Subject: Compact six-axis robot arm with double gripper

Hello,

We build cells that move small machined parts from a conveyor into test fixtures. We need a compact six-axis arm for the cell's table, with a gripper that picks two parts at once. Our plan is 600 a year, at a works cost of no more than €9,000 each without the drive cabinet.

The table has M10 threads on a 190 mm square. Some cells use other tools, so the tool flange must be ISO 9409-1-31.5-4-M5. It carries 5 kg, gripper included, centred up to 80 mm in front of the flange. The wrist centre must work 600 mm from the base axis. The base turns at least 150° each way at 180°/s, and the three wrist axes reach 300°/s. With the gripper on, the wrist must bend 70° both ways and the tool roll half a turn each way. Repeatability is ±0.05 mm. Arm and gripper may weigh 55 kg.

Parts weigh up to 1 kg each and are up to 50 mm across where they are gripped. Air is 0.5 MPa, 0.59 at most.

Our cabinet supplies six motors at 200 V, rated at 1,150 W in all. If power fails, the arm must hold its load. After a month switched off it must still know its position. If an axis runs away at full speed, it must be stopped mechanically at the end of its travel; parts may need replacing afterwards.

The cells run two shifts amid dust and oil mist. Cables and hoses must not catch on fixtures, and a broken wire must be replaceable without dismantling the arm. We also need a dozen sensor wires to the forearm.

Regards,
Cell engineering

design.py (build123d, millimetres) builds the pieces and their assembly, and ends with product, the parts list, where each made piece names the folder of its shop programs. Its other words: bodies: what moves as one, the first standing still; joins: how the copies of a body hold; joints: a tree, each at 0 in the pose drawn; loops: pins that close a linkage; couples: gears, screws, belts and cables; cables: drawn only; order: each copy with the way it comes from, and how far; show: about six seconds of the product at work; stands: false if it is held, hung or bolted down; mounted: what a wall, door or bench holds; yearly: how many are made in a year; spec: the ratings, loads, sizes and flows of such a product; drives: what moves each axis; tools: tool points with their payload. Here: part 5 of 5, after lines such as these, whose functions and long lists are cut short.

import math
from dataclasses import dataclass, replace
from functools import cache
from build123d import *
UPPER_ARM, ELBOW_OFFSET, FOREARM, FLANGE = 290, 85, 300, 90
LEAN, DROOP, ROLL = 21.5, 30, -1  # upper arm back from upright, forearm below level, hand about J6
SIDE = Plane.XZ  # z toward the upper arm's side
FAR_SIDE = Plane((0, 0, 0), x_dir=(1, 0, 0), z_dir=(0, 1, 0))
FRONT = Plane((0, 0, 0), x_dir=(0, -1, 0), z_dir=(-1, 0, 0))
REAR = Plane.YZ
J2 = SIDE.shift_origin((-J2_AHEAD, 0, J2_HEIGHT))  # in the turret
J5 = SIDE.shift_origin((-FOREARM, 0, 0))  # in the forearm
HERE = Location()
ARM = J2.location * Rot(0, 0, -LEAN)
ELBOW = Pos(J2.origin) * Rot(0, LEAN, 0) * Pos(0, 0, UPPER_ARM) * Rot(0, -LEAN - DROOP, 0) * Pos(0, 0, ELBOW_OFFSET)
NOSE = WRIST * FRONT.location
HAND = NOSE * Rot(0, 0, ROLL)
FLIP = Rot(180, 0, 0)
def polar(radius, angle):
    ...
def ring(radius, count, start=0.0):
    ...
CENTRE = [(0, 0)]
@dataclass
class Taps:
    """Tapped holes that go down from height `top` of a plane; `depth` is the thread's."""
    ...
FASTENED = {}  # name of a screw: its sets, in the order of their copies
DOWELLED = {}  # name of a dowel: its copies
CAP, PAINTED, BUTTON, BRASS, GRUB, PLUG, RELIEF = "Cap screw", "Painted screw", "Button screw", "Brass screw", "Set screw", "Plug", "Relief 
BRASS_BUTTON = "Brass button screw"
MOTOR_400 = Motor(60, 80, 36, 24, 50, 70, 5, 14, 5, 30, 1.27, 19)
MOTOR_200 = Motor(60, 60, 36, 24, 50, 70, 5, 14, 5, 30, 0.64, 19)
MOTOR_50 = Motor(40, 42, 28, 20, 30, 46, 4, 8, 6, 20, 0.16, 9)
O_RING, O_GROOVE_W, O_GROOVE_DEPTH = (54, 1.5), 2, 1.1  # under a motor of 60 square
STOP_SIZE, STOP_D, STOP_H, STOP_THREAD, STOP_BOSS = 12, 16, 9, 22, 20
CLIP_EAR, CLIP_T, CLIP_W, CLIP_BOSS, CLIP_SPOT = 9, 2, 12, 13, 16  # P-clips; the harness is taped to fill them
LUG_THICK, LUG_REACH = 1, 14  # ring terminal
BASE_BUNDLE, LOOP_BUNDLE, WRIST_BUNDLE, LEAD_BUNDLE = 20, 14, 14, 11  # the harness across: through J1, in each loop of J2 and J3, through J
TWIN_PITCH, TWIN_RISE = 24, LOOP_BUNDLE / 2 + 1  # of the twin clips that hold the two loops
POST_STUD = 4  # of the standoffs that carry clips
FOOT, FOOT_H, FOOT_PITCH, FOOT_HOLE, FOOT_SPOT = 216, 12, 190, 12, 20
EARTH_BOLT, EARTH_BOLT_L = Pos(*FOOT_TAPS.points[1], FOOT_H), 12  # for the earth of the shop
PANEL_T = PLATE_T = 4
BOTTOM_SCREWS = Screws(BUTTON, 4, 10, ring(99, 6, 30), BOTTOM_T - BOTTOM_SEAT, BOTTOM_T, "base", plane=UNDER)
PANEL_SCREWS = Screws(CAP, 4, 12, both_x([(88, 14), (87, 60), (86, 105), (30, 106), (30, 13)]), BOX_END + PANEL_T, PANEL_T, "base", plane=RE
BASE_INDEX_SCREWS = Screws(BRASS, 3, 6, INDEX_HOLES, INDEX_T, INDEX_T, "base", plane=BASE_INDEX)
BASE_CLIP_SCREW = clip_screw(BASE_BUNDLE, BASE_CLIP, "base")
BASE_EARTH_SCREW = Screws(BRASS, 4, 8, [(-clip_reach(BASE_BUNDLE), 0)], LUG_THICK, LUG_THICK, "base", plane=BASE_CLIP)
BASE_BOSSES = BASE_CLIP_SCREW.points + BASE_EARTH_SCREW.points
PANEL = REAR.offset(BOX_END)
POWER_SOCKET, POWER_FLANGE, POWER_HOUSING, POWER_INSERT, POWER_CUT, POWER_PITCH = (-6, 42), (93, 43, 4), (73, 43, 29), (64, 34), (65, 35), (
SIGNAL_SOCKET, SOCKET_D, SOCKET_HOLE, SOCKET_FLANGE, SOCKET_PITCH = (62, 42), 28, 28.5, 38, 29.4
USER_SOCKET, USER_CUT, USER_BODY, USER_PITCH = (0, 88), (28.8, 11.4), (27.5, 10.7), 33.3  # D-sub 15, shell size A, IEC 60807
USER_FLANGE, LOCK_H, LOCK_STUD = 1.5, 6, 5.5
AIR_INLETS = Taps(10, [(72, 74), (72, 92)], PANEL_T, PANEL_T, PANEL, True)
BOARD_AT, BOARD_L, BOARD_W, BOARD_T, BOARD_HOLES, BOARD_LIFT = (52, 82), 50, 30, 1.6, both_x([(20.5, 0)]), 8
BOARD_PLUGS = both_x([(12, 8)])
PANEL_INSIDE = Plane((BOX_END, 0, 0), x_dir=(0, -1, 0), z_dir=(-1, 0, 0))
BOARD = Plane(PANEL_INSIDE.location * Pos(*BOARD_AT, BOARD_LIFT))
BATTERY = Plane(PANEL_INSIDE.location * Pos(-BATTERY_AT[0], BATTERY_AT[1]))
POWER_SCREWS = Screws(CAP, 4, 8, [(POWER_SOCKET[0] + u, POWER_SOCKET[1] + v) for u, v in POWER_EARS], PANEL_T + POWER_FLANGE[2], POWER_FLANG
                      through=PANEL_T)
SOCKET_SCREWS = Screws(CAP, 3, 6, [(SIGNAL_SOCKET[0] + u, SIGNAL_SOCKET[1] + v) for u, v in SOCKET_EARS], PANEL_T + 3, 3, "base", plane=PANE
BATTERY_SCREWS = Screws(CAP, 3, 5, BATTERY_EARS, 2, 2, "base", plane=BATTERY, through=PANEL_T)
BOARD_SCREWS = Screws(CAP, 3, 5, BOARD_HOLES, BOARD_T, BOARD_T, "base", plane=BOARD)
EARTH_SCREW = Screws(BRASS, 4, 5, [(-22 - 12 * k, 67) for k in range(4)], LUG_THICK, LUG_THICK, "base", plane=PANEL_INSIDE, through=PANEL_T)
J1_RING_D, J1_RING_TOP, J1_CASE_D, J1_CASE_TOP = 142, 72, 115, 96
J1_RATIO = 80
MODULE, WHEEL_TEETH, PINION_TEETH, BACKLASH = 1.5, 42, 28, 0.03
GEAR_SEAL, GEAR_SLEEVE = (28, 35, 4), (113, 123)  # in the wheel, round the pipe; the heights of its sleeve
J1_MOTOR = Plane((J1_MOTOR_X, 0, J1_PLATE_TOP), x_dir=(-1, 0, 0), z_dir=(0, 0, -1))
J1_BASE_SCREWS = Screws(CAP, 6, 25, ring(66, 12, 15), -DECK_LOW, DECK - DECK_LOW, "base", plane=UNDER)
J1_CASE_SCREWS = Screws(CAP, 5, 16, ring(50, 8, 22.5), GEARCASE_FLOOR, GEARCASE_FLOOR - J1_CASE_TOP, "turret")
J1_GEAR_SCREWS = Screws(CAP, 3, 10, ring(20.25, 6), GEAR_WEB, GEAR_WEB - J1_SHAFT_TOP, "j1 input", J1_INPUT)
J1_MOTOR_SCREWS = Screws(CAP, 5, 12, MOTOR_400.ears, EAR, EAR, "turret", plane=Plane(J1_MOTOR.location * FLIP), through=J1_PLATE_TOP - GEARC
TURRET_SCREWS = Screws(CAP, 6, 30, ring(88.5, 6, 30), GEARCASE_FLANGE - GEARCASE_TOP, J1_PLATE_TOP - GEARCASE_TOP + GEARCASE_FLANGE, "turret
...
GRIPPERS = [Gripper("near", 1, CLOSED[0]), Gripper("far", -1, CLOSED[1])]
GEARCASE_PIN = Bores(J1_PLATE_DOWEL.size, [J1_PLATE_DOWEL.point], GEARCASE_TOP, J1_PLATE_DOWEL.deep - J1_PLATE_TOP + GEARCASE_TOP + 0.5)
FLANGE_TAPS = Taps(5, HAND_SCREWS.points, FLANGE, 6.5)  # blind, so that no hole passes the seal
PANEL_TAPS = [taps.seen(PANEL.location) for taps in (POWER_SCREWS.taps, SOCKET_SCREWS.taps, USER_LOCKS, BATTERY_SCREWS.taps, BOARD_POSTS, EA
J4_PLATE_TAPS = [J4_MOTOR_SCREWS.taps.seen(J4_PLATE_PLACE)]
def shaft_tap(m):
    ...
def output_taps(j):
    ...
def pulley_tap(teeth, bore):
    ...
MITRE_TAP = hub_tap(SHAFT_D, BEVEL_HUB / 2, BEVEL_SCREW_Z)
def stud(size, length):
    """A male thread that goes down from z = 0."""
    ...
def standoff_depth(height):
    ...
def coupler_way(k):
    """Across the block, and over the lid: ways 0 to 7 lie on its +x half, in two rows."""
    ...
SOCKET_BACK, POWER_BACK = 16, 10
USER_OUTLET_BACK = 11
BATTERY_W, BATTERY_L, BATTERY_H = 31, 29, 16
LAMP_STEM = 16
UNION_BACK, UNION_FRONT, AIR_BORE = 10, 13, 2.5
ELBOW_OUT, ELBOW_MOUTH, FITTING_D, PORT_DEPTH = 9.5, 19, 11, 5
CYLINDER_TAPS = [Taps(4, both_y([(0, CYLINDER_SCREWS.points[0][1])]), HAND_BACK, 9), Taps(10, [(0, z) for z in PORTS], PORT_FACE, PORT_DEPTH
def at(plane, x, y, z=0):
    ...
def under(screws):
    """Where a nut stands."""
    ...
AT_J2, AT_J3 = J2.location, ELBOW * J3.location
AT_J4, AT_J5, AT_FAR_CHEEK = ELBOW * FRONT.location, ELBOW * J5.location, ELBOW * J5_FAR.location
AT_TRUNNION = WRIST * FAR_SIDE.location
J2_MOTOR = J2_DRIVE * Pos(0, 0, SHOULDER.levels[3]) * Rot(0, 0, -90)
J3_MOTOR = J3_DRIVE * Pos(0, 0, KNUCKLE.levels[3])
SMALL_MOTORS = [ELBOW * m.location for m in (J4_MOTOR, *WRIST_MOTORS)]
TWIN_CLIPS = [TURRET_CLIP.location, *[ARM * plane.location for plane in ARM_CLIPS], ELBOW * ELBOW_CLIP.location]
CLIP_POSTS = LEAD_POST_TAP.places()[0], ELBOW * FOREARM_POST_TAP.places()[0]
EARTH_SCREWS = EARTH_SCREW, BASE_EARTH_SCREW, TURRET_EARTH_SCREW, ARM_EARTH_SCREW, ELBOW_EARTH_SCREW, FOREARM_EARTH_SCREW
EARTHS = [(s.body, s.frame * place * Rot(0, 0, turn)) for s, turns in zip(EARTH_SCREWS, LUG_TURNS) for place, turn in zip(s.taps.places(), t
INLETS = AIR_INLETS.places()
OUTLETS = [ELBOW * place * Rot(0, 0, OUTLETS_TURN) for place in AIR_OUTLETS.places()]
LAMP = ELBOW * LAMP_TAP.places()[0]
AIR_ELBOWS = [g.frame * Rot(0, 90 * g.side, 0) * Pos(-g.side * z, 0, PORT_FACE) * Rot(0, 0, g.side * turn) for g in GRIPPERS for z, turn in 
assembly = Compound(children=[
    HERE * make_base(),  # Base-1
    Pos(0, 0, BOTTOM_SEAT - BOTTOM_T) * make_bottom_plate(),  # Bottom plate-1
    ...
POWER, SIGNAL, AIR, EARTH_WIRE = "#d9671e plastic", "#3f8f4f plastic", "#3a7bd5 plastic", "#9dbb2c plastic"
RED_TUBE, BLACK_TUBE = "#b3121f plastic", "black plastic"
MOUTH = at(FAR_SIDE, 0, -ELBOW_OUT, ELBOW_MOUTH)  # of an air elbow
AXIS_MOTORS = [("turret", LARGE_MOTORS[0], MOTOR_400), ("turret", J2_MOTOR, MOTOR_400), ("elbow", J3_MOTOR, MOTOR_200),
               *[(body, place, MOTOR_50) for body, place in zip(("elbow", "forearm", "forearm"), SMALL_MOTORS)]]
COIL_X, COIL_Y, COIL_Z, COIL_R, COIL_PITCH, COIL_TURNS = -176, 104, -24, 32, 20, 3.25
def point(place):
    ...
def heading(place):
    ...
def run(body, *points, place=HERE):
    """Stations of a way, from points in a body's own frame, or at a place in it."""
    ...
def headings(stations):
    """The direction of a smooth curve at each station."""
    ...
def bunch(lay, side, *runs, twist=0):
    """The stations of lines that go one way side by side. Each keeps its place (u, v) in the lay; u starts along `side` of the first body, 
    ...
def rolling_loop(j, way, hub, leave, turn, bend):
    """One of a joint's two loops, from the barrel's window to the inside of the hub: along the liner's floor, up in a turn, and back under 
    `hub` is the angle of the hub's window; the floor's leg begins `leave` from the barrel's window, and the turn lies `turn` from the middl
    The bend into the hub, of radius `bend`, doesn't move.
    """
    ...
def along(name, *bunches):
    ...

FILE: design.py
def coil(ahead):
    turns = [k / 8 for k in range(round(8 * COIL_TURNS) + 1)]
    return run("forearm", *[(COIL_X - ahead - COIL_PITCH * turn, COIL_Y + y, COIL_Z + z) for turn in turns for y, z in [polar(COIL_R, 360 * turn - 90)]])


def cable(d, finish, start, end, *runs):
    """From socket to socket, each a body and a place whose z points out of it."""
    stations = [(start[0], start[1].position), *sum(runs, []), (end[0], end[1].position)]
    ways = [Plane(start[1]).z_dir, *headings(stations)[1:-1], -Plane(end[1]).z_dir]
    return {"d": d, "finish": finish, "through": [[body, [round(v, 2) for v in p], [round(v, 3) + 0 for v in way]] for (body, p), way in zip(stations, ways)]}


def panel_back(x, y, depth):
    return "base", at(PANEL, x, y, PANEL_T - depth) * FLIP


def contact(k, u, v):
    """Behind the power socket (0) or the signal socket (1)."""
    (x, y), back = ((POWER_SOCKET, POWER_BACK), (SIGNAL_SOCKET, SOCKET_BACK))[k]
    return panel_back(x + u, y - v, back)


def coupler(name, end):
    """A line's plug on the J2 side (-1) or the J3 side (1) of the coupler block."""
    across, over = coupler_way([*POWER_LOOP, *SIGNAL_LOOP].index(name))
    return "upper arm", ARM * LID.location * Pos(across, end * COUPLER_L / 2, over) * Rot(-90 * end, 0, 0)


def line(name, d, finish, start, to_pipe, from_elbow, end):
    """The two halves of a line that passes J2 and J3."""
    return [cable(d, finish, start, coupler(name, -1), to_pipe, along(name, J1_TWIST, J2_LOOPS)), cable(d, finish, coupler(name, 1), end, J3_LOOPS[name], from_elbow)]


def motor_line(name, d, *runs, aside=0):
    """From a socket of the base to the keyed plug of an axis' motor and brake, or of its encoder."""
    k, (body, place, m) = name.startswith("encoder"), AXIS_MOTORS[int(name[-1]) - 1]
    x, y, z = m.socket(k)
    finish, start, arch, plug = (POWER, SIGNAL)[k], contact(k, *BASE_LAY[name]), (POWER_ARCH, SIGNAL_ARCH)[k][name], (body, place * at(REAR, y + aside, z, x))
    if name in LEAD_LAY:
        return [cable(d, finish, start, plug, arch, along(name, J1_TWIST, TURRET_LEADS), *runs)]
    return line(name, d, finish, start, arch, sum(runs, J4_TWIST.get(name, [])), plug)


def user_line(name):
    u, v = USER_LAY[name]
    outlet = "forearm", ELBOW * USER_OUTLET.places()[0] * FLIP * Pos(0, 0, USER_OUTLET_BACK) * Pos(u, -v)
    return line(name, 3.2, SIGNAL, panel_back(USER_SOCKET[0] + u, USER_SOCKET[1] - v, 10), USER_ARCH[name], along(name, J4_TWIST, USER_TAIL), outlet)


def air_line(k, to_pipe, from_pipe):
    name = f"air {k + 1}"
    return line(name, 4, AIR, panel_back(*AIR_INLETS.points[k], UNION_BACK), to_pipe, J4_TWIST[name] + from_pipe, ("forearm", OUTLETS[k] * FLIP * Pos(0, 0, UNION_BACK)))


def board_plug(k, pin=0):
    return "base", at(BOARD, *BOARD_PLUGS[k], BOARD_T + 7) * Pos(1.25 * pin, 0)


def battery_pole(pole):
    return "base", at(BATTERY, 5 * pole, 8, BATTERY_H)


def earth_lug(k):
    body, place = EARTHS[k]
    return body, place * at(REAR, 0, 2, LUG_REACH)


def tee(k, leg):
    return "flange", TEES[k] * at(leg, 0, 0, ELBOW_MOUTH)


def port(k):
    return "flange", AIR_ELBOWS[k] * MOUTH


# The harness is in two halves, which are plugged together under the arm cover. Its lines are fine-stranded ETFE wires, greased, in a braided sleeve,
# so that they slide on each other when they twist or roll. A clip holds them on both sides of J1, J2, J3 and J4. Where each line lies across the bunch:
BASE_LAY = {"earth": (-7.7, -1.8), "motor 5": (-4, -1.9), "brake 3": (-6.1, -4), "lamp": (-5.7, -6.5), "air 1": (-0.7, -0.1), "motor 3": (-1.1, -4.3),
            "motor 6": (-2.9, -7.6), "motor 4": (0.6, -7.8), "user 1": (-5.5, 6.2), "encoder 5": (-2.3, 7.3), "user 2": (-7.4, 3.6), "user 3": (-6, 0.8),
            "encoder 3": (1.1, 8.1), "air 2": (0.1, 4.5), "encoder 6": (-3.2, 2.7), "encoder 4": (2.6, 1.7), "motor 1": (7.4, -0.1), "encoder 1": (4.3, 4.7),
            "motor 2": (3, -2.6), "encoder 2": (6.9, -4.3), "turret earth": (7.5, 3.9)}
LOOP_LAY = [(-3.3, -3), (-1.8, 0), (0, -3), (3.3, -3), (-3.8, 3.3), (0, 3.3), (1.8, 0), (3.8, 3.3)]  # the thin lines lie on the inside of the turn
POWER_LOOP = dict(zip(("earth", "motor 5", "brake 3", "lamp", "air 1", "motor 3", "motor 6", "motor 4"), LOOP_LAY))
SIGNAL_LOOP = dict(zip(("user 1", "encoder 5", "user 2", "user 3", "encoder 3", "air 2", "encoder 6", "encoder 4"), LOOP_LAY))
WRIST_LAY = {"earth": (4.2, -3.3), "motor 5": (5.1, -0.2), "air 1": (3.7, 3.2), "motor 6": (1.7, 0.1), "user 1": (0.8, -3.2), "encoder 5": (-1.8, -0.3),
             "user 2": (-2.2, -4.2), "user 3": (-4.8, -2.3), "air 2": (-2.5, 3.8), "encoder 6": (-5, 1.1)}
LEAD_LAY = {"motor 1": (2.6, -0.2), "encoder 1": (-1.4, 3.4), "motor 2": (-2.8, -0.6), "encoder 2": (0.2, -3.6), "turret earth": (1.8, 3.6)}
USER_LAY = dict(zip(("user 1", "user 2", "user 3"), ring(1.9, 3, 60)))
# In the rear box each bunch has an arch, so that the connector plate comes 40 mm out and tips back for the battery. Through J1 and J4 the lines twist in a pipe.
POWER_ARCH = bunch(BASE_LAY, (0, 1, 0), run("base", (208, -6, 47), (178, -9, 62), (170, -11, 63), (141, -8, 48), (130, -4, 36)))
SIGNAL_ARCH = bunch(BASE_LAY, (0, 1, 0), run("base", (204, 55, 45), (184, 40, 52), (171, 36, 56), (137, 17, 52), (129, 8, 34)))
USER_ARCH = bunch(USER_LAY, (0, 1, 0), run("base", (208, -6, 84), (187, -22, 73), (178, -27, 66), (162, -27, 48), (146, -22, 28), (130, -16, 18)))
J1_TWIST = bunch(BASE_LAY, (0, 1, 0), run("base", (103, 0, 22), (76, 0, 22), (59, 2, 20), (52, 3, 19), (8, 1, 35), (0, 0, 48)),
                 run("turret", (0, 0, 76), (0, 0, 104), (0, 0, 134)))
TURRET_LEADS = bunch(LEAD_LAY, (0, 1, 0), run("turret", (-5, 0, 174), (-4, 13, 194), (-12, 29, 207)), run("turret", (0, -6, 6.5), (0, 6, 6.5), place=LEAD_CLIP.location))
# At J2 and J3 the harness parts into a power and a signal loop, which go opposite ways round the hub, each in a PTFE sleeve. A loop's turn rolls on by half
# the joint's angle, and both its legs last to either end of the range. It is 64 high, so that no line in it bends tighter than 7.5 diameters.
LOOP_ROOM, LOOP_HALF, LOOP_OVAL = 9.9, 5.6, 1.1  # from the bore to a loop's middle; half its height; its turn's reach over its rise
J2_HUB, J3_HUB = SHOULDER.hub_window[0] - LEAN, KNUCKLE.hub_window[0] - LEAN - DROOP


def through_clip(body, plane, side, way=1):
    return run(body, *[(side * TWIN_PITCH / 2, way * end * CLIP_W / 2, TWIN_RISE) for end in (-1, 1)], place=plane.location)


def j2_loop(lay, way, from_pipe):
    return bunch(lay, (1, 0, 0), from_pipe, through_clip("turret", TURRET_CLIP, way, -1),
                 run("turret", (73, 11 * way, 9), (58, 14 * way, 10), place=J2.location * Rot(0, 0, SHOULDER.window[0])), rolling_loop(SHOULDER, way, J2_HUB, 28, 110, 18),
                 run("upper arm", (6 * way, -27, 75), (5 * way, -11, 80), (10 * way, 0, 88), (14 * way, 6, 99), (16 * way, 26, 140), (13 * way, 49, 148)),
                 through_clip("upper arm", ARM_CLIPS[0], way))


def j3_loop(lay, way, turn, twist, into_hub, from_window):
    return bunch(lay, (-1, 0, 0), through_clip("upper arm", ARM_CLIPS[1], way) + into_hub, rolling_loop(KNUCKLE, way, J3_HUB, 44, turn, 16)[::-1], from_window,
                 through_clip("elbow", ELBOW_CLIP, way, -1), twist=twist)


J2_LOOPS = {**j2_loop(POWER_LOOP, 1, run("turret", (2, -20, 179), (-1, -13, 195), (-13, -1, 223))),
            **j2_loop(SIGNAL_LOOP, -1, run("turret", (-15, -9, 168), (-19, -8, 182), (-31, -6, 210)))}
J3_LOOPS = {**j3_loop(POWER_LOOP, 1, 124, 95, run("upper arm", (13, 257, 149), (3, 288, 135), (-15, 292, 120), (-12, 298, 87), (3, 295, 80), (16, 295, 76)),
                      run("elbow", (21, -14, -44), (31, -15, -41), (55, -12, -32), (62, -7, -30))),
            **j3_loop(SIGNAL_LOOP, -1, 117, 78, run("upper arm", (-12, 252, 148), (-11, 270, 143), (-10, 277, 129), (-12, 279, 101), (-3, 284, 82), (20, 284, 75)),
                      run("elbow", (45, -12, -67), (51, -11, -60), (64, -4, -55)))}
J4_TWIST = bunch(WRIST_LAY, (0, 0, 1), run("elbow", (89, 54, -17), (104, 44, -11), (109, 31, -12), (78, -1, -15), (69, 0, -14), (10, 0, 0), (-30, 0, 0)),
                 run("forearm", (-112, 0, 0), (-131, -1, 0), (-142, -1, 0)))
USER_TAIL = bunch(USER_LAY, (0, 1, 0), run("forearm", (-172, 12, 14), (-154, 29, 26), (-140, 26, 18), (-146, 27, -17)))

CABLES = [
    # Motors with their brakes, and encoders
    *motor_line("motor 1", 5, run("turret", (-74, 36, 207), (-87, 5, 206), (-32, -23, 250), (3, 6, 259))),
    *motor_line("encoder 1", 3.5, run("turret", (-61, 28, 219), (-61, 12, 237), (-13, -3, 254))),
    *motor_line("motor 2", 5, run("turret", (-71, 36, 229), (-81, 67, 252), (-73, 101, 255), (-73, 136, 257))),
    *motor_line("encoder 2", 3.5, run("turret", (-61, 43, 225), (-88, 70, 250), (-90, 109, 252), (-91, 132, 252))),
    *motor_line("motor 3", 4, run("elbow", (58, 40, -35), (51, 46, -37), (25, 82, -52), (24, 94, -46), (18, 117, -44)), aside=1.5),
    *motor_line("brake 3", 2.5, run("elbow", (59, 47, -37), (53, 48, -43), (34, 67, -53), (29, 91, -50), (26, 102, -49)), aside=-2.5),
    *motor_line("encoder 3", 3.5, run("elbow", (58, 43, -59), (54, 48, -60), (35, 82, -59), (36, 95, -56), (35, 115, -56))),
    *motor_line("motor 4", 3.5, run("elbow", (72, 35, -40), (97, 36, 6), (88, 13, 21), (69, -12, 41), (59, -10, 49))),
    *motor_line("encoder 4", 3.5, run("elbow", (72, 34, -66), (111, 50, -19), (99, 12, 12), (94, 3, 17), (63, -21, 38))),
    *motor_line("motor 5", 3.5, run("forearm", (-158, 16, 18), (-159, 26, 21), (-164, 37, 25))),
    *motor_line("encoder 5", 3.5, run("forearm", (-157, 14, 0), (-159, 27, 6), (-163, 36, 11))),
    *motor_line("motor 6", 3.5, run("forearm", (-153, -4, -4), (-159, -31, -19), (-162, -36, -22))),
    *motor_line("encoder 6", 3.5, run("forearm", (-159, -27, 2), (-160, -33, -2), (-164, -39, -9))),
    # Motor-on lamp, user wires and air
    *line("lamp", 2.5, BLACK_TUBE, contact(0, *BASE_LAY["lamp"]), POWER_ARCH["lamp"], run("elbow", (80, 35, -25), (89, 26, -4), (95, -6, 12), (97, -28, 25)),
          ("elbow", LAMP * FLIP * Pos(0, 0, LAMP_STEM))),
    *[half for name in USER_LAY for half in user_line(name)],
    *air_line(0, run("base", (211, 70, 72), (186, 59, 56), (179, 51, 46), (165, 30, 26), (130, 8, 27)), run("forearm", (-155, -1, -3), (-158, -7, -18))),
    *air_line(1, run("base", (204, 68, 90), (177, 59, 79), (158, 46, 62), (138, 22, 26), (131, 8, 16)), run("forearm", (-151, 5, -7), (-155, 8, -22))),
    # Earth: from the power socket to the connector plate, from there to base, turret and upper arm, and from lug to lug on to elbow and forearm
    cable(3, EARTH_WIRE, contact(0, 26, 0), earth_lug(0), run("base", (206, 20, 52), (196, 19, 80), (221, 21, 94))),
    cable(3, EARTH_WIRE, earth_lug(1), earth_lug(4), run("base", (224, 33, 93), (194, 17, 96), (169, -10, 82), (144, -22, 56), (122, -21, 36))),
    cable(3, EARTH_WIRE, earth_lug(2), earth_lug(5), run("base", (226, 44, 92), (189, 30, 94), (169, 21, 78), (128, 16, 27)), along("turret earth", J1_TWIST, TURRET_LEADS),
          run("turret", (-78, 56, 234), (-90, 77, 266), (-100, 105, 259), (-107, 132, 249))),
    cable(3, EARTH_WIRE, earth_lug(3), earth_lug(6), run("base", (223, 55, 94), (190, 33, 87), (165, 13, 62), (132, -8, 34)), along("earth", J1_TWIST, J2_LOOPS)),
    cable(3, EARTH_WIRE, earth_lug(7), earth_lug(8), J3_LOOPS["earth"], run("elbow", (68, 36, -21))),
    cable(3, EARTH_WIRE, earth_lug(8), earth_lug(9), run("elbow", (79, 33, -20)), J4_TWIST["earth"][2:], run("forearm", (-157, -1, 13), (-154, 33, 7), (-148, 41, 8))),
    # Battery
    cable(1.5, RED_TUBE, battery_pole(-1), board_plug(0, -1), run("base", (199, -58, 53), (190, -60, 70), (199, -62, 86))),
    cable(1.5, BLACK_TUBE, battery_pole(1), board_plug(0, 1), run("base", (199, -67, 53), (190, -66, 70), (199, -65, 86))),
    cable(2.5, RED_TUBE, board_plug(1), contact(1, -10, -7), run("base", (200, -32, 87), (190, 8, 72), (198, 42, 54))),
    # Air hoses from the forearm to the tees, the front one in a protective sleeve; its bend before the tee is wider
    cable(10, "black rubber", ("forearm", OUTLETS[0] * MOUTH), tee(0, FAR_SIDE), run("forearm", (-184, 80, -54)), coil(COIL_PITCH / 2),
          run("forearm", (-256, 128, 3), (-260, 110, 22)), run("flange", (-65, 36, 38), (-68, 39, 76), (-51, 43, 113), (-22, 55, 122))),
    cable(6, BLACK_TUBE, ("forearm", OUTLETS[1] * MOUTH), tee(1, FAR_SIDE), run("forearm", (-180, 54, -62)), coil(0),
          run("forearm", (-255, 107, 14), (-258, 95, 22), (-261, 63, 45)), run("flange", (-50, 68, -3), (-37, 76, 6))),
    # From the tees to both cylinders: red shuts and black opens
    cable(6, RED_TUBE, tee(0, REAR), port(1), run("flange", (50, 56, 102), (78, 45, 96), (99, 33, 81))),
    cable(6, RED_TUBE, tee(0, FRONT), port(3), run("flange", (-40, 63, 76), (-78, 54, 87), (-100, 35, 81))),
    cable(6, BLACK_TUBE, tee(1, REAR), port(0), run("flange", (59, 72, 74), (93, 62, 80), (106, 40, 83))),
    cable(6, BLACK_TUBE, tee(1, FRONT), port(2), run("flange", (-51, 71, 70), (-92, 60, 79), (-106, 40, 84))),
]


# ================================================================== the product
CREAM = "#e4dfd0 paint"
# The links are heat-treated to T6 before they are machined: 165 MPa at yield.
A356, AL, IRON, LEADED_BRASS, ACETAL = "aluminium A356", "aluminium 6061-T6", "cast iron", "brass C360", "acetal (POM)"
SHAFT_STEEL, RING_STEEL, SHEET_STEEL, PLATE_STEEL, STAINLESS = "alloy steel 42CrMo4", "steel C45", "steel DC01", "mild steel S235", "stainless steel 304"


def made(material, finish, *names):
    return {name: {"folder": name.lower().replace(" ", "_"), "material": material, "finish": finish} for name in names}


def bought(what, finish, grams, material="steel", threads=()):
    return {"bought": what, "finish": finish, "material": material, "grams": grams, **({"threads": list(threads)} if threads else {})}


def servo(watts, m, grams):
    what = f"AC servo motor {watts} W 200 V {m.torque} N m 6500 rpm with shaft seal, 24 V brake and absolute encoder"
    return {f"{watts} W stator": bought(what, "black paint", grams[0], "aluminium"),
            f"{watts} W rotor": bought(what, "steel", grams[1], threads=shaft_tap(m).threads() * (m.screw == 5)),
            f"{watts} W brake": bought(what, "dark grey paint", grams[2]), f"{watts} W encoder": bought(what, "#7a1f1a plastic", grams[3], "PBT-GF30")}


def reducer(joint, what, ratio, grams, taps):
    parts = "circular spline", "flexspline", "wave generator"
    return {f"{joint} {part}": bought(f"strain wave reducer with crossed-roller bearing, {what}, {ratio}:1", "steel", g, threads=t.threads() if t else ())
            for part, g, t in zip(parts, grams, taps)}


def seal(shaft, outside, width):
    return bought(f"radial lip seal {shaft} x {outside} x {width} NBR", "black rubber", round(shaft * width / 30), "rubber NBR")


def sleeve(shaft, z0, z1):
    return bought(f"hardened and ground shaft wear sleeve {shaft} x {z1 - z0}", "stainless steel", round(shaft * (z1 - z0) / 140), "stainless steel")


def thin_bearing(size, suffix, bearing, grams):
    what = "deep groove ball bearing {}-{}, {} x {} x {}".format(size, suffix, *bearing)
    return {f"{size} {part} ring": bought(what, "steel", g) for part, g in zip(("inner", "outer"), grams)}


def pulley(kind, bore, grams):
    teeth, *flanges = kind
    return bought(f"timing pulley HTD 3M, {teeth} teeth, bore {bore}, {('no flange', 'one flange', 'two flanges')[sum(map(bool, flanges))]}", "aluminium", grams, "aluminium",
                  pulley_tap(teeth, bore).threads())


def standoff(height, thread):
    return bought(f"hexagon standoff M4 x {height}", "zinc steel", round(height / 3), threads=stud(4, thread) + Taps(4, CENTRE, height, standoff_depth(height)).threads())


def screw(name):
    kind, size = name.rsplit(" ", 1)
    standard = {BUTTON: "ISO7380", BRASS_BUTTON: "ISO7380", GRUB: "ISO4026", PLUG: "ISO4026"}.get(kind, "ISO4762")
    return {"bought": f"{standard} {size}", "finish": {PAINTED: CREAM, PLUG: CREAM, BRASS: "brass", BRASS_BUTTON: "brass"}.get(kind, "blackened steel")}


AIR_CYLINDER = f"double-acting pancake air cylinder, bore {CYLINDER_BORE}, stroke {STROKE}"
PIECES = {
    **made(IRON, CREAM, "Base"),
    **made(A356, CREAM, "Turret", "Hatch cover", "Shoulder cap", "Upper arm", "Arm cover", "Elbow", "Rear cover", "Side cover", "Elbow cap", "Forearm", "Forearm cover"),
    **made(RING_STEEL, CREAM, "J2 stop ring", "J3 stop ring"),
    **made(AL, CREAM, "J4 collar", "Wrist body", "J6 plate", "Nose"),
    **made(AL, "aluminium", "Gear case", "J1 motor plate", "J1 pipe", "J2 adapter", "J3 adapter", "J4 pipe", "J5 housing", "Bearing cap", "Hand plate", "Bracket", "Yoke"),
    **made(SHAFT_STEEL, CREAM, "J2 right dog", "J2 left dog", "J3 right dog", "J3 left dog"),
    **made(SHAFT_STEEL, "steel", "J1 wheel", "J1 pinion", "Trunnion", "Cross shaft", "J5 shaft", "Tool flange"),
    **made(SHEET_STEEL, "zinc steel", "Bottom plate"),
    **made(SHEET_STEEL, CREAM, "Neck cover"),
    **made(PLATE_STEEL, "zinc steel", "Connector plate", "Clip mast", "J4 motor plate", "Wrist motor plate"),
    **made(STAINLESS, "stainless steel", "Index plate"),
    **made(LEADED_BRASS, "brass", "Link"),
    **made(ACETAL, "black plastic", "Black finger"),
    **made(ACETAL, "#f4f2ea plastic", "White finger", "J2 liner", "J3 liner"),
    **made("FR4", "green plastic", "Battery board"),
    **servo(400, MOTOR_400, (800, 350, 450, 100)),
    **servo(200, MOTOR_200, (550, 250, 400, 100)),
    **servo(50, MOTOR_50, (250, 90, 200, 60)),
    **reducer("J1", "hollow shaft, size 32", J1_RATIO, (1300, 1350, 450), (J1_BASE_SCREWS.taps, J1_CASE_SCREWS.taps, J1_GEAR_SCREWS.taps)),
    **reducer("J2", "size 25", PIVOT_RATIO, (1030, 280, 190), (None, output_taps(SHOULDER), None)),
    **reducer("J3", "size 20", PIVOT_RATIO, (660, 190, 130), (None, output_taps(KNUCKLE), None)),

    **reducer("J4", "hollow shaft in shielded bearings, size 17", J4_RATIO, (300, 290, 120), (J4_CASE_SCREWS.taps.seen(FRONT.location), None, None)),
    **reducer("J5", "flat, size 17", J5_RATIO, (330, 90, 40), (J5_CASE_SCREWS.taps.seen(J5.location), J5_OUTPUT_SCREWS.taps.seen(SIDE.location), None)),
    **reducer("J6", "input shaft, size 14", J6_RATIO, (280, 70, 60), (J6_CASE_SCREWS.taps, FLANGE_SCREWS.taps, None)),
    "J1 seal": bought("V-ring 200 L NBR", "black rubber", 22, "rubber NBR"),
    "Gear seal": seal(*GEAR_SEAL), "J4 seal": seal(*J4_SEAL), "J5 seal": seal(*J5_SEAL), "J6 seal": seal(*J6_SEAL), "Wrist seal": seal(*WRIST_SEAL),
    "Gear sleeve": sleeve(GEAR_SEAL[0], *GEAR_SLEEVE), "J4 sleeve": sleeve(J4_SEAL[0], *J4_SLEEVE),
    "O-ring": {"bought": "ORING {}x{}".format(*O_RING), "material": "rubber NBR"},
    **thin_bearing(6817, "2RS C3", SHOULDER.bearing, (110, 160)), **thin_bearing(6814, "2RS C3", KNUCKLE.bearing, (55, 85)),  # the warm hub swells into their clearance
    **thin_bearing(6805, "2RS", BIG_BEARING, (9, 13)), **thin_bearing(688, "2Z", SMALL_BEARING, (1.5, 2.5)),
    "J4 pulley": pulley(J4_DRIVER, SHAFT_D, 6), "Large pulley": pulley(J4_DRIVEN, J4_SHAFT_D, 13),
    "Small pulley": pulley(WRIST_DRIVER, SHAFT_D, 12), "Plain pulley": pulley(WRIST_DRIVEN, SHAFT_D, 6),
    "J4 belt": bought("timing belt HTD 168-3M-6", "black rubber", 3, "rubber CR"),
    "Wrist belt": bought("timing belt HTD 288-3M-6", "black rubber", 4, "rubber CR"),
    "Mitre gear": bought("hardened mitre gear, module 1, 20 teeth, bore 8", "blackened steel", 16, threads=MITRE_TAP.threads()),
    "Urethane stop": bought(f"stop bolt M{STOP_SIZE} x 1, class 12.9, head {STOP_D} x {STOP_H} with a urethane tyre", "#b89b5e plastic", 29,
                            threads=stud(STOP_SIZE, STOP_THREAD)),
    "Power socket": bought("heavy-duty panel connector, size 10 B, 42 crimp contacts for 0.14 to 2.5 mm2 and earth, 250 V 10 A, with locking lever",
                           "#8c9195 paint", 170, "aluminium"),
    "Signal socket": bought("circular panel socket, shell size 20, 41 contacts, 250 V 7.5 A", "#56603f paint", 55, "aluminium"),
    "Coupler block": bought("stack of 16 in-line couplers with keyed plugs: 250 V 8 A for motors, 50 V 1 A for signals, two for 4 air tube", "black plastic", 22, "PA6"),
    "Cable clamp": bought(f"twin P-clip 2 x {LOOP_BUNDLE}", "black plastic", 3, "PA6"),
    "User socket": bought("D-sub socket, 15 pins", "zinc steel", 12),
    "User outlet": bought("M12 panel socket, 17 pins", "nickel", 14, "brass", stud(12, USER_OUTLET_BACK)),
    "Screw lock": bought("D-sub screw lock, 4-40 female on an M3 stud", "nickel", 1, "brass", stud(3, LOCK_STUD)),
    **{name: bought(f"P-clip {bore}", "black plastic", round(bore / 5), "PA6")
       for name, bore in (("Base clamp", BASE_BUNDLE), ("Lead clamp", LEAD_BUNDLE), ("Forearm clamp", WRIST_BUNDLE))},
    "Battery": bought("lithium encoder battery 3.6 V 2.4 Ah in its holder, with fuse and plug", "#2a4d8f plastic", 30, "ABS"),
    "Earth lug": bought("ring terminal M4", "brass", 1, "brass"),
    "Board standoff": bought("hexagon standoff M3 x 8", "brass", 2, "brass", stud(3, PANEL_T) + Taps(3, CENTRE, BOARD_LIFT, standoff_depth(BOARD_LIFT)).threads()),
    "J4 standoff": standoff(J4_POST, BELL_FLOOR - BELL_END),
    "Lead standoff": standoff(LEAD_POST, POST_STUD), "Forearm standoff": standoff(FOREARM_POST, POST_STUD),
    "Earth bolt": {"bought": f"ISO4017 M6x{EARTH_BOLT_L}", "finish": "zinc steel"},
    "Earth washer": {"bought": "ISO7089 M6", "finish": "zinc steel"},
    "Lamp holder": bought("LED panel lamp 24 V 0.5 W, M12", "black plastic", 8, "PC", stud(12, LAMP_STEM)),
    "Lamp lens": bought("LED panel lamp 24 V 0.5 W, M12", "#b9b4d6 plastic", 3, "PC"),
    "Air union": bought("push-in bulkhead union M10 x 1", "nickel", 14, "brass", stud(10, UNION_BACK)),
    "Air outlet": bought("push-in bulkhead swivel elbow M10 x 1", "nickel", 18, "brass", stud(10, UNION_BACK)),
    "Air elbow": bought("push-in swivel elbow M10 x 1 for 6 tube", "nickel", 16, "brass", stud(10, PORT_DEPTH)),
    "Air tee": bought("push-in tee for 6 tube", "nickel", 22, "brass"),
    "Cylinder": bought(AIR_CYLINDER, "aluminium", 200, "aluminium", [t for taps in CYLINDER_TAPS for t in taps.threads()]),
    "Piston rod": bought(AIR_CYLINDER, "stainless steel", 60, threads=GRIPPERS[0].rod_screw.taps.threads()),
    **{kind: {"bought": kind.replace("Dowel", "ISO2338")} for kind in DOWELLED},
    "Link washer": {"bought": "ISO7089 M4"},
    "Pivot nut": {"bought": "ISO7040 M5"},
    "Link nut": {"bought": "ISO10511 M4"},
    **{name: screw(name) for name in FASTENED},
    "Relief plug M6x6": bought("flush grease relief valve M6, opens at 0.1 bar", "nickel", 1, "brass", stud(6, 6)),
}


def copies(*names):
    """'Base' is Base-1, and ('Link', 1, 2) are Link-1 and Link-2."""
    return [copy for name in names for copy in ([f"{name}-1"] if isinstance(name, str) else [f"{name[0]}-{k}" for k in name[1:]])]


def motor(watts, k, parts=("stator", "brake", "encoder")):
    return [(f"{watts} W {part}", k) for part in parts]


BODIES = {
    "base": copies("Base", "Bottom plate", "Connector plate", "Power socket", "Signal socket", "User socket", ("Screw lock", 1, 2), "Battery", "Battery board",
                   ("Board standoff", 1, 2), "Earth bolt", "Earth washer", "Base clamp", ("Air union", 1, 2), "Urethane stop", "Index plate",
                   "J1 circular spline"),
    "turret": copies("Turret", "Hatch cover", "Neck cover", "Shoulder cap", "Gear case", "J1 motor plate", "J1 pipe", "Gear sleeve", "J1 flexspline",
                     *motor(400, 1), *motor(400, 2), ("O-ring", 1, 2), "J1 seal", "Clip mast", "Cable clamp", "Lead standoff", "Lead clamp", ("Index plate", 2),
                     ("Urethane stop", 2), "J2 adapter", "J2 circular spline", "J2 liner", "J2 stop ring", "6817 outer ring", "J2 right dog", "J2 left dog"),
    "upper arm": copies("Upper arm", "Arm cover", "J2 flexspline", "J3 flexspline", "6817 inner ring", "6814 inner ring", ("Urethane stop", 3, 4), ("Cable clamp", 2, 3),
                        "Coupler block"),
    "elbow": copies("Elbow", "Rear cover", "Side cover", "Elbow cap", "Lamp holder", "Lamp lens", *motor(200, 1), *motor(50, 1), ("O-ring", 3), "J3 adapter",
                    "J3 circular spline", "J3 liner", "J3 stop ring", "6814 outer ring", "J3 right dog", "J3 left dog", "J4 collar", "J4 seal", "J4 circular spline",
                    "J4 motor plate", ("J4 standoff", 1, 2, 3), "J4 belt", ("Cable clamp", 4)),
    "forearm": copies("Forearm", ("Forearm cover", 1, 2), "J4 flexspline", "J4 pipe", "J4 sleeve", ("Index plate", 3, 4), ("Air outlet", 1, 2), "User outlet", *motor(50, 2),
                      *motor(50, 3), ("Wrist motor plate", 1, 2), ("Wrist belt", 1, 2), "Forearm standoff", "Forearm clamp", "J5 circular spline",
                      "J5 housing", ("Wrist seal", 2), ("688 outer ring", 4), "Bearing cap", "6805 outer ring"),
    "wrist": copies("Wrist body", "J5 seal", "J5 flexspline", "Trunnion", "Wrist seal", "6805 inner ring", ("688 outer ring", 1, 2, 3), "J6 plate", "J6 circular spline",
                    "Nose", "J6 seal"),
    "flange": copies("Tool flange", "J6 flexspline", "Hand plate", ("Cylinder", 1, 2), ("Bracket", 1, 2, 3, 4), ("Pivot nut", 1, 2), ("Air elbow", 1, 2, 3, 4), ("Air tee", 1, 2)),
    "j1 rotor": copies("400 W rotor", "J1 pinion"),
    "j1 input": copies("J1 wave generator", "J1 wheel", "Gear seal"),
    "j2 rotor": copies(("400 W rotor", 2), "J2 wave generator"),
    "j3 rotor": copies("200 W rotor", "J3 wave generator"),
    "j4 rotor": copies("50 W rotor", "J4 pulley"),
    "j4 input": copies("J4 wave generator", "Large pulley"),
    "j5 rotor": copies(("50 W rotor", 2), "Small pulley"),
    "j5 input": copies("J5 shaft", "J5 wave generator", "Plain pulley", ("688 inner ring", 3, 4)),
    "j6 rotor": copies(("50 W rotor", 3), ("Small pulley", 2)),
    "j6 shaft": copies("Cross shaft", ("Plain pulley", 2), "Mitre gear", ("688 inner ring", 1, 2)),
    "j6 input": copies("J6 wave generator", ("Mitre gear", 2)),
}
for n, g in enumerate(GRIPPERS):
    BODIES[g.yoke] = copies(("Yoke", n + 1), ("Piston rod", n + 1), ("Link nut", 4 * n + 3, 4 * n + 4))
    for k, finger in enumerate(("Black finger", "White finger")):
        BODIES[g.jaws[k]] = copies((finger, n + 1), ("Link nut", 4 * n + k + 1), ("Link washer", 4 * n + 2 * k + 1, 4 * n + 2 * k + 2))
        BODIES[g.bars[k]] = copies(("Link", 2 * n + k + 1))
for k, (body, _) in enumerate(EARTHS):
    BODIES[body] += copies(("Earth lug", k + 1))
for sets in FASTENED.values():
    for screws in sets:
        BODIES[screws.body] += screws.names
DOWELS = [dowel for dowels in DOWELLED.values() for dowel in dowels]
for dowel in DOWELS:
    BODIES[dowel.body] += copies(dowel.copy)


def hinge(name, on, moves, place, limits=None):
    return {"name": name, "type": "hinge", "on": on, "moves": moves, "at": point(place), "axis": heading(place), **({"range": limits} if limits else {})}


J3_BEND, J5_BEND = LEAN + DROOP, DROOP  # from the upright upper arm with a level forearm and a straight wrist
JOINTS = [
    hinge("j1", "base", "turret", Pos(0, 0, J1_RING_TOP), [-170, 170]),
    hinge("j2", "turret", "upper arm", AT_J2 * Pos(0, 0, OUTPUT_FACE) * FLIP, [-150 - LEAN, 45 - LEAN]),
    hinge("j3", "upper arm", "elbow", AT_J3 * Pos(0, 0, OUTPUT_FACE) * FLIP, [J3_BEND - 78, J3_BEND + 182]),  # its stops act 2 degrees further, before the forearm can meet the shoulder
    hinge("j4", "elbow", "forearm", AT_J4 * Pos(0, 0, J4_RING_BACK), [-190, 190]),
    hinge("j5", "forearm", "wrist", AT_J5 * FLIP, [-125 - J5_BEND, 125 - J5_BEND]),  # with this hand's cylinders beside the cheeks, the controller's tool model ends it at 82 up and 88 down
    hinge("j6", "wrist", "flange", NOSE * Pos(0, 0, J6_CASE_END), [-360, 360]),
    *[hinge(body, on, body, place) for body, on, place in [
        ("j1 input", "turret", Pos(0, 0, J1_CASE_TOP)), ("j1 rotor", "turret", J1_MOTOR.location * FLIP), ("j2 rotor", "turret", J2_MOTOR * FLIP),
        ("j3 rotor", "elbow", J3_MOTOR * FLIP),
        ("j4 input", "elbow", AT_J4 * Pos(0, 0, BELL_FLOOR)), ("j4 rotor", "elbow", SMALL_MOTORS[0]), ("j5 input", "forearm", AT_J5 * Pos(0, 0, J5_FLANGE_SEAT) * FLIP),
        ("j5 rotor", "forearm", SMALL_MOTORS[1] * FLIP),
        ("j6 input", "wrist", NOSE * Pos(0, 0, WRIST_NECK)), ("j6 shaft", "wrist", AT_TRUNNION * Pos(0, 0, TRUNNION_FACE)), ("j6 rotor", "forearm", SMALL_MOTORS[2])]],
]
LOOPS = []
for g in GRIPPERS:
    JOINTS.append({"name": f"{g.name} grip", "type": "slide", "on": "flange", "moves": g.yoke, "at": point(g.frame * Pos(0, 0, HAND_BACK)), "axis": heading(g.frame),
                   "range": [round(-g.stroke, 2), round(STROKE - g.stroke, 2)]})
    for jaw, bar, finger_pin, yoke_pin in zip(g.jaws, g.bars, g.finger_pins, g.yoke_pins):
        JOINTS += [hinge(jaw, "flange", jaw, g.pivot), hinge(bar, g.yoke, bar, yoke_pin)]
        LOOPS.append({"between": [bar, jaw], "at": point(finger_pin), "axis": heading(finger_pin)})


def strain_wave(follows, joint, ratio):
    return {"follows": follows, "drive": joint, "ratio": -ratio, "between": copies(f"{joint.upper()} wave generator", f"{joint.upper()} flexspline"), "unit": True}


COUPLES = [
    strain_wave("j1 input", "j1", J1_RATIO + 1),  # the motor rides on the flexspline's side
    {"follows": "j1 rotor", "drive": "j1 input", "ratio": -WHEEL_TEETH / PINION_TEETH, "between": copies("J1 pinion", "J1 wheel")},
    strain_wave("j2 rotor", "j2", PIVOT_RATIO),
    strain_wave("j3 rotor", "j3", -PIVOT_RATIO),
    strain_wave("j4 input", "j4", J4_RATIO),
    {"follows": "j4 rotor", "drive": "j4 input", "between": copies("J4 pulley", "Large pulley"), "belt": "J4 belt-1"},
    strain_wave("j5 input", "j5", J5_RATIO),
    {"follows": "j5 rotor", "drive": "j5 input", "between": copies("Small pulley", "Plain pulley"), "belt": "Wrist belt-1"},
    strain_wave("j6 input", "j6", J6_RATIO),
    {"follows": "j6 shaft", "drive": "j6 input", "ratio": -1, "between": copies(("Mitre gear", 1, 2))},
    {"follows": "j6 rotor", "drive": "j6 shaft", "between": copies(("Small pulley", 2), ("Plain pulley", 2)), "belt": "Wrist belt-2"},  # it also turns with J5, one to one
]


def drive(joint, watts, k, m, ratio, peak, speed):
    """Rated: the motor's torque through gearing that passes 72%. Peak: what the reducer bears, or the motor gives if that is less."""
    return {"joint": joint, "by": copies(*motor(watts, k, ("stator", "rotor"))), "rated": round(0.72 * m.torque * ratio, 1), "peak": peak, "speed": speed, "brake": True}


DRIVES = [
    drive("j1", 400, 1, MOTOR_400, (J1_RATIO + 1) * WHEEL_TEETH / PINION_TEETH, 300, 210),
    drive("j2", 400, 2, MOTOR_400, PIVOT_RATIO, 217, 180),
    drive("j3", 200, 1, MOTOR_200, PIVOT_RATIO, 113, 225),
    drive("j4", 50, 1, MOTOR_50, J4_RATIO * J4_DRIVEN[0] / J4_DRIVER[0], 34, 375),
    drive("j5", 50, 2, MOTOR_50, J5_RATIO, 34, 375),
    {**drive("j6", 50, 3, MOTOR_50, J6_RATIO, 17, 500), "with": "j5"},
    *[{"joint": f"{g.name} grip", "by": copies(("Cylinder", n + 1), ("Piston rod", n + 1)), "rated": 400, "peak": 600, "speed": 100}
      for n, g in enumerate(GRIPPERS)],  # at 0.4 and 0.59 MPa
]

BEARING_SEATS = [  # of each bearing the ring that is pressed, and the one that slides to its place and is bonded there with retaining compound
    (("6817 outer ring", "J2 stop ring"), ("6817 inner ring", "Upper arm")), (("6814 outer ring", "J3 stop ring"), ("6814 inner ring", "Upper arm")),
    (("6805 inner ring", "Trunnion"), ("6805 outer ring", "Bearing cap")),
    (("688 outer ring", "Trunnion"), ("688 inner ring", "Cross shaft")), ((("688 inner ring", 2), "Cross shaft"), (("688 outer ring", 2), "Trunnion")),
    ((("688 outer ring", 3), "Wrist body"), (("688 inner ring", 3), "J5 shaft")), ((("688 inner ring", 4), "J5 shaft"), (("688 outer ring", 4), "J5 housing"))]
JOINS = [[*copies(a, b), "press"] for a, b in [
    ("J1 seal", "Turret"),  # it holds by its own stretch of 11%
    ("Gear seal", "J1 wheel"), ("J4 seal", "J4 collar"), ("J5 seal", "Wrist body"), ("J6 seal", "Nose"), ("Wrist seal", "Trunnion"), (("Wrist seal", 2), "J5 housing"),
    ("Gear sleeve", "J1 pipe"), ("J4 sleeve", "Forearm"),
    ("J1 pipe", "J1 motor plate"), ("J4 pipe", "Forearm"),
    ("Lamp lens", "Lamp holder"),  # as the lamp is sold
    *[(dowel.copy, dowel.host) for dowel in DOWELS], *[pressed for pressed, _ in BEARING_SEATS]]]
JOINS += [[*copies(a, b), "glue"] for a, b in [("J5 wave generator", "J5 shaft"), *[bonded for _, bonded in BEARING_SEATS]]]


# ------------------------------------------------------------------ order of assembly
def put(place, travel, *names):
    """The copies come down the z axis of `place`."""
    return {"put": [copy for name in names for copy in ([name] if name[0] == "@" else copies(name))], "from": heading(place), "travel": travel}


def screw_in(*sets, further=6):
    return [{"put": s.names, "from": heading(s.places()[0]), "travel": s.length + further} for s in sets]


def group(name, first, *steps):
    return {"group": name, "steps": [{"put": copies(*first)}, *steps]}


def whole_motor(watts, k):
    return motor(watts, k, ("stator", "rotor", "brake", "encoder"))


def whole_reducer(joint):
    return [f"{joint} circular spline", f"{joint} flexspline", f"{joint} wave generator"]


def bearing(size, k=1):
    return [(f"{size} {part} ring", k) for part in ("inner", "outer")]


def pin(dowel):
    return put(dowel.place, dowel.length + 5, dowel.copy)


def pivot_steps(j, joint, watts, k, o_ring, size):
    """The output's dowel is pressed while the cup is empty and takes an anvil. Motor, adapter and reducer go into the barrel as one; then liner, ring and dogs."""
    screws, dowels, axis = PIVOT_SCREWS[j.body], PIVOT_DOWELS[j.body], j.frame * j.plane.location
    *splines, wave = whole_reducer(joint)
    return [
        group(f"{joint} reducer", splines, pin(dowels["output"]), put(axis * FLIP, 30, wave)),
        group(f"{joint} drive", [f"{joint} adapter"], put(axis * FLIP, 5, ("O-ring", o_ring)), put(axis * FLIP, 45, *whole_motor(watts, k)), *screw_in(screws["motor"]),
              put(axis, 45, f"@{joint} reducer"), *screw_in(screws["wave"])),
        put(axis, 125, dowels["drive"].copy), put(axis, 265, f"@{joint} drive"), *screw_in(screws["reducer"], screws["exhaust"]), put(axis, 100, f"{joint} liner"),
        group(f"{joint} ring", [f"{joint} stop ring"], put(axis, 20, *bearing(size))),
        put(axis, 30, f"@{joint} ring"), *screw_in(screws["ring"]), put(axis, 20, f"{joint} right dog", f"{joint} left dog"), *screw_in(screws["dogs"]),
    ]


def belt_motor(name, k, plate, driver, screws):
    axis = SMALL_MOTORS[k - 1]
    return group(name, [plate], put(axis * FLIP, 25, *whole_motor(50, k)), *screw_in(screws), put(axis, 20, driver),
                 *screw_in(PULLEY_SCREWS[name.replace("motor", "rotor")]))


def through_neck(name, aside):
    """A clip comes in by the middle of the neck's opening, and is moved aside to its place."""
    return {"put": copies(name), "path": [[0, 5, 0], [aside, 0, 0], [0, NECK_PAD - MAST_FACE, 0]]}


def twin_steps(k, screw):
    return [put(TWIN_CLIPS[k], 20, ("Cable clamp", k + 1)), *screw_in(screw)]


def earth_steps(first, screws):
    return [put(EARTHS[first - 1][1], 30, ("Earth lug", *range(first, first + len(screws.points)))), *screw_in(screws)]


def gripper_steps(n, g):
    front = g.frame
    return [
        group(f"{g.name} cylinder", [("Cylinder", n + 1), ("Piston rod", n + 1)], put(AIR_ELBOWS[2 * n], 10, ("Air elbow", 2 * n + 1, 2 * n + 2))),
        put(front * FLIP, 45, f"@{g.name} cylinder"),
    ]


def finger_steps(n, g):
    def bolt(k):
        head, nut = ([put(g.pins[k].frame * side, 12, ("Link washer", 4 * n + 2 * k + i + 1))] * (k < 2) for i, side in enumerate((HERE, FLIP)))
        return [*head, *screw_in(g.pins[k]), *nut, put(under(g.pins[k]), 12, ("Link nut", 4 * n + k + 1))]

    return [
        group(f"{g.name} fingers", [("Yoke", n + 1)], put(g.frame, 20, ("Link", 2 * n + 1, 2 * n + 2)), *bolt(2), *bolt(3)),
        put(g.frame, 60, f"@{g.name} fingers"), *screw_in(g.rod_screw),
        put(g.frame, 60, ("Black finger", n + 1)), *bolt(0), put(g.frame * Rot(30, 0, 0), 90, ("White finger", n + 1)), *bolt(1),
        *screw_in(g.pivot_screw), put(under(g.pivot_screw), 12, ("Pivot nut", n + 1)),
    ]


INSIDE_PANEL, BEHIND_J4 = PANEL_INSIDE.location, AT_J4 * FLIP

# The harness goes in when all links are bolted, and comes out again with only the covers off. Each half has a small plug on every line, and these go first:
# the lower half from the rear box through the J1 pipe, the upper half from the forearm through the J4 pipe, with the air tubes last. J2 (at 45 forward) and J3 (at 45 up)
# are then turned until the windows of barrel and hub face each other; each loop is drawn straight through both, and its slack is pushed to its own side into the liner,
# which forms the turn. Marks on the sleeves give the lengths between the clips.
# A wrist belt is slid over its plain pulley while the motor plate is loose
ORDER = [
    {"put": copies("Base")},
    put(HERE, 28, "Urethane stop", "Index plate", "Earth washer"), put(HERE, 18, "Earth bolt"), *screw_in(BASE_INDEX_SCREWS, *DRUM_PLUGS),
    group("turret", whole_reducer("J1"), pin(J1_BASE_DOWEL),
          put(HERE, 35, "Gear case"), *screw_in(J1_CASE_SCREWS, further=25), *screw_in(*GEAR_PLUGS),
          group("J1 wheel", ["J1 wheel"], put(HERE, 10, "Gear seal")), put(HERE, 25, "@J1 wheel"), *screw_in(J1_GEAR_SCREWS),
          group("J1 motor", whole_motor(400, 1), put(J1_MOTOR.location, 30, "J1 pinion"), *screw_in(PINION_SCREW)),
          group("J1 pipe", ["J1 pipe"], put(FLIP, 80, "Gear sleeve")),
          put(HERE, 12, "J1 motor plate"), pin(J1_PLATE_DOWEL), put(HERE, 95, "@J1 pipe"), put(HERE, 5, "O-ring"), put(HERE, 35, "@J1 motor"), *screw_in(J1_MOTOR_SCREWS),
          put(HERE, 20, "Clip mast"), *screw_in(MAST_SCREWS),
          put(HERE, 160, "Turret"), *screw_in(TURRET_SCREWS), put(FLIP, 28, ("Urethane stop", 2)), put(FLIP, 95, "J1 seal")),
    put(HERE, 110, "@turret"), *screw_in(J1_BASE_SCREWS), put(HERE, 10, ("Index plate", 2)), *screw_in(TURRET_INDEX_SCREWS),
    *pivot_steps(SHOULDER, "J2", 400, 2, 2, 6817), *screw_in(RING_SCREW, BARREL_SCREW, BARREL_PLUG),
    group("upper arm", ["Upper arm"], put(ARM * FLIP, 28, ("Urethane stop", 3, 4))),
    put(ARM, 95, "@upper arm"), *screw_in(PIVOT_SCREWS["turret"]["output"], PIVOT_SCREWS["turret"]["plug"]),
    group("elbow", ["Elbow"], *pivot_steps(KNUCKLE, "J3", 200, 1, 3, 6814), *screw_in(ELBOW_PLUG), pin(COLLAR_DOWEL),
          group("collar", ["J4 collar"], put(AT_J4, 10, "J4 seal")), put(AT_J4, 50, "@collar"), *screw_in(COLLAR_SCREWS, COLLAR_MARK),
          group("forearm", ["Forearm"], put(BEHIND_J4, 20, "J4 sleeve"), put(BEHIND_J4, 35, "J4 pipe"), put(BEHIND_J4, 75, *whole_reducer("J4")), *screw_in(J4_OUTPUT_SCREWS)),
          put(AT_J4, 90, "@forearm"), *screw_in(J4_CASE_SCREWS),
          put(BEHIND_J4, 115, "Large pulley"), *screw_in(J4_PULLEY_SCREW, further=60), put(BEHIND_J4, 125, ("J4 standoff", 1, 2, 3)), put(BEHIND_J4, 115, "J4 belt"),
          belt_motor("j4 motor", 1, "J4 motor plate", "J4 pulley", J4_MOTOR_SCREWS),
          put(BEHIND_J4, 125, "@j4 motor"), *screw_in(J4_PLATE_SCREWS),
          put(OUTLETS[0], 15, ("Air outlet", 1, 2), "User outlet"), put(ELBOW, 10, ("Index plate", 3, 4)), *screw_in(*FOREARM_INDEX_SCREWS),
          group("wrist body", ["Wrist body"], put(AT_J5, 20, *bearing(688, 3)), put(AT_J5, 10, "J5 seal"), *screw_in(*WRIST_PLUGS)),
          put(AT_J4, 90, "@wrist body"), put(AT_J5, 35, *whole_reducer("J5")), *screw_in(J5_OUTPUT_SCREWS),
          group("J5 shaft", ["J5 shaft"], put(AT_J5, 15, *bearing(688, 4))), put(AT_J5, 35, "@J5 shaft"),
          group("J5 housing", ["J5 housing"], put(AT_J5, 8, ("Wrist seal", 2))), put(AT_J5, 20, "@J5 housing"), *screw_in(J5_CASE_SCREWS, CHEEK_SCREWS[0]),
          group("cross shaft", ["Cross shaft"], put(AT_TRUNNION * FLIP, 40, *bearing(688, 2))),
          group("trunnion", ["Trunnion"], put(AT_TRUNNION * FLIP, 14, "Wrist seal"), put(AT_TRUNNION * FLIP, 10, *bearing(688)), put(AT_TRUNNION, 40, "@cross shaft"),
                put(AT_TRUNNION * FLIP, 15, "Mitre gear"), *screw_in(MITRE_SCREWS["j6 shaft"])),
          put(AT_TRUNNION, 45, "@trunnion"), *screw_in(TRUNNION_SCREWS), put(AT_TRUNNION, 25, *bearing(6805)), put(AT_TRUNNION, 25, "Bearing cap"), *screw_in(CHEEK_SCREWS[1]),
          group("J6 drive", whole_reducer("J6"), put(NOSE * FLIP, 45, "J6 plate"), *screw_in(J6_CASE_SCREWS), put(NOSE * FLIP, 15, ("Mitre gear", 2)),
                *screw_in(MITRE_SCREWS["j6 input"])),
          put(NOSE, 45, "@J6 drive"), group("nose", ["Nose"], put(NOSE, 8, "J6 seal")), put(NOSE, 35, "@nose"), *screw_in(NOSE_SCREWS),
          group("tool flange", ["Tool flange"], pin(FLANGE_DOWEL), pin(HAND_DOWEL)), put(NOSE, 12, "@tool flange"), *screw_in(FLANGE_SCREWS),
          put(AT_J5, 15, "Plain pulley"), put(AT_TRUNNION, 15, ("Plain pulley", 2)), *screw_in(PULLEY_SCREWS["j5 input"], PULLEY_SCREWS["j6 shaft"]),
          belt_motor("j5 motor", 2, "Wrist motor plate", "Small pulley", WRIST_MOTOR_SCREWS[0]),
          put(AT_J5, 105, "@j5 motor"),
          belt_motor("j6 motor", 3, ("Wrist motor plate", 2), ("Small pulley", 2), WRIST_MOTOR_SCREWS[1]), put(AT_TRUNNION, 105, "@j6 motor"),
          {"put": copies(("Wrist belt", 1, 2)), "in_place": "wound"}, *screw_in(*WRIST_PLATE_SCREWS)),
    put(ARM * FLIP, 95, "@elbow"), *screw_in(PIVOT_SCREWS["elbow"]["output"], PIVOT_SCREWS["elbow"]["plug"]),
    put(FLIP, 35, "Base clamp"), *screw_in(BASE_CLIP_SCREW), through_neck("Cable clamp", 30), *screw_in(TURRET_CLIP_SCREW),
    put(CLIP_POSTS[0], NECK_PAD - MAST_FACE + 10, "Lead standoff"), through_neck("Lead clamp", 10), *screw_in(LEAD_CLIP_SCREW),
    put(CLIP_POSTS[1], 95, "Forearm standoff"), put(CLIP_POSTS[1], 60, "Forearm clamp"), *screw_in(FOREARM_CLIP_SCREW), *twin_steps(3, ELBOW_CLIP_SCREW),
    *twin_steps(1, CLIP_SCREWS[0]), *twin_steps(2, CLIP_SCREWS[1]), put(ARM, 15, "Coupler block"), *screw_in(COUPLER_SCREWS),
    *[step for first, screws in zip((5, 6, 7, 9, 10), EARTH_SCREWS[1:]) for step in earth_steps(first, screws)],
    group("connector plate", ["Connector plate"], put(PANEL.location, 22, "Power socket", "Signal socket", "User socket", ("Air union", 1, 2)),
          *screw_in(POWER_SCREWS, SOCKET_SCREWS), put(PANEL.location, 10, ("Screw lock", 1, 2)),
          put(INSIDE_PANEL, 20, ("Board standoff", 1, 2), "Battery"), put(INSIDE_PANEL, 15, "Battery board"), *screw_in(BOARD_SCREWS, BATTERY_SCREWS),
          *earth_steps(1, EARTH_SCREW)),
    put(PANEL.location, 30, "@connector plate"), *screw_in(PANEL_SCREWS), put(FLIP, 10, "Bottom plate"), *screw_in(BOTTOM_SCREWS),
    put(FAR_SIDE.location, 20, "Neck cover"), *screw_in(NECK_SCREWS),
    put(HATCH.location, 20, "Hatch cover"), *screw_in(HATCH_SCREWS), put(AT_J2 * FLIP, 20, "Shoulder cap"), *screw_in(PIVOT_SCREWS["turret"]["cap"]),
    put(ARM, 20, "Arm cover"), *screw_in(ARM_COVER_SCREWS), put(AT_J2 * FLIP, 20, "Elbow cap"), *screw_in(PIVOT_SCREWS["elbow"]["cap"]),
    put(AT_J2, 25, "Side cover"), *screw_in(SIDE_SCREWS), put(BEHIND_J4, 20, "Rear cover"), *screw_in(REAR_SCREWS), put(ELBOW, 20, "Lamp holder", "Lamp lens"),
    put(AT_J5, 20, "Forearm cover"), put(AT_TRUNNION, 20, ("Forearm cover", 2)), *screw_in(*FOREARM_COVER_SCREWS),
    group("hand", ["Hand plate"], *[step for n, g in enumerate(GRIPPERS) for step in gripper_steps(n, g)], *screw_in(CYLINDER_SCREWS),
          put(HAND, 30, ("Bracket", 1, 2, 3, 4)), *screw_in(BRACKET_SCREWS), *[step for n, g in enumerate(GRIPPERS) for step in finger_steps(n, g)]),
    put(HAND, 50, "@hand"), *screw_in(HAND_SCREWS),
    put(HERE, 30, ("Air tee", 1, 2)),
]

OPEN, SHUT = ({f"{g.name} grip": round(end - g.stroke, 2) for g in GRIPPERS} for end in (0.2, STROKE - 0.5))
SHOW = [
    {"move": {"j1": 55, "j2": -62, "j3": 22, "j5": -50, **OPEN}, "seconds": 1.2},
    {"move": SHUT, "seconds": 0.4},
    {"move": {"j1": -15, "j2": -10, "j3": 35, "j5": -30, "j6": 90}, "seconds": 1},
    {"move": {"j1": -60, "j2": -50, "j3": 60, "j4": 90, "j5": 15}, "seconds": 1.1},
    {"move": OPEN, "seconds": 0.4},
    {"move": {"j2": -35, "j3": 45}, "seconds": 0.5},
    {"move": {name: 0 for name in ("j1", "j2", "j3", "j4", "j5", "j6", *OPEN)}, "seconds": 1.3},
]

# The valves stand in the cabinet: both air lines are open from the connector plate to the forearm.
AIR_LINES = [{"of": "air", "bar": 5.9, "in": point(inlet * Pos(0, 0, UNION_FRONT - 1)), "out": point(outlet * MOUTH * Pos(0, 0, -1)), "bore": 2}
             for inlet, outlet in zip(INLETS, OUTLETS)]

product = {
    "name": "ProSix six-axis robot with double gripper",
    "yearly": 600,
    "pieces": PIECES,
    "bodies": BODIES,
    "joins": JOINS,
    "joints": JOINTS,
    "loops": LOOPS,
    "couples": COUPLES,
    "drives": DRIVES,
    "tools": [{"on": "Tool flange-1", "at": point(HAND * Pos(0, 0, FLANGE)), "payload_kg": 5}],
    #   motors    six servo amplifiers, 200 V three-phase, power socket, one orange line an axis. J1, J2 2.8 A (8.5 at the peak): 4 x 0.75 mm2 with the brake's pair,
    #             5 across; J3 2.1 A (6.5): 4 x 0.5 mm2, 4 across; J4 to J6 0.7 A (2.1): 4 x 0.2 mm2 with the brake's pair, 3.5 across
    #   brakes    24 V, 0.3 A each, one output an axis; 2 x 0.2 mm2 in the motor's line, and for J3 in a line of its own
    #   encoders  5 V, 0.15 A each, one serial pair an axis; signal socket, one green line an axis of 3 x 2 x 0.14 mm2 under a screen, 3.5 across
    #   back-up   3.6 V battery, 0.12 mA while the cabinet is off, through the diodes of the battery board to the signal socket and on in the green lines
    #   lamp      24 V, 20 mA, on with the motors; power socket, black line of 2 x 0.2 mm2
    #   user      3 lines of 5 x 0.2 mm2, 30 V 1 A, 3.2 across, from the D-sub to the socket under the forearm; two air lines, 0.59 MPa at most
    #   earth     1.5 mm2 from the power socket's earth screw to screws of their own on connector plate, base, turret, upper arm, elbow and forearm: 0.03 ohm to the last
    # The power socket has one wire on a contact of 10 A: 6 x (4 + 2) for motors and brakes and 2 for the lamp are 38 of its 42.
    "cables": CABLES,
    "order": ORDER,
    "show": SHOW,
    "stands": False,
    "mounted": ["Base-1"],
    "spec": {"grams": 46600, "volts": 200, "watts": 1150, "flows": AIR_LINES,  # 45 kg of robot, and the hand
             "mates": [["Tool flange-1", f"PCD {FLANGE_PCD}"], ["Base-1", f"holes {FOOT_PITCH}"]]},
}
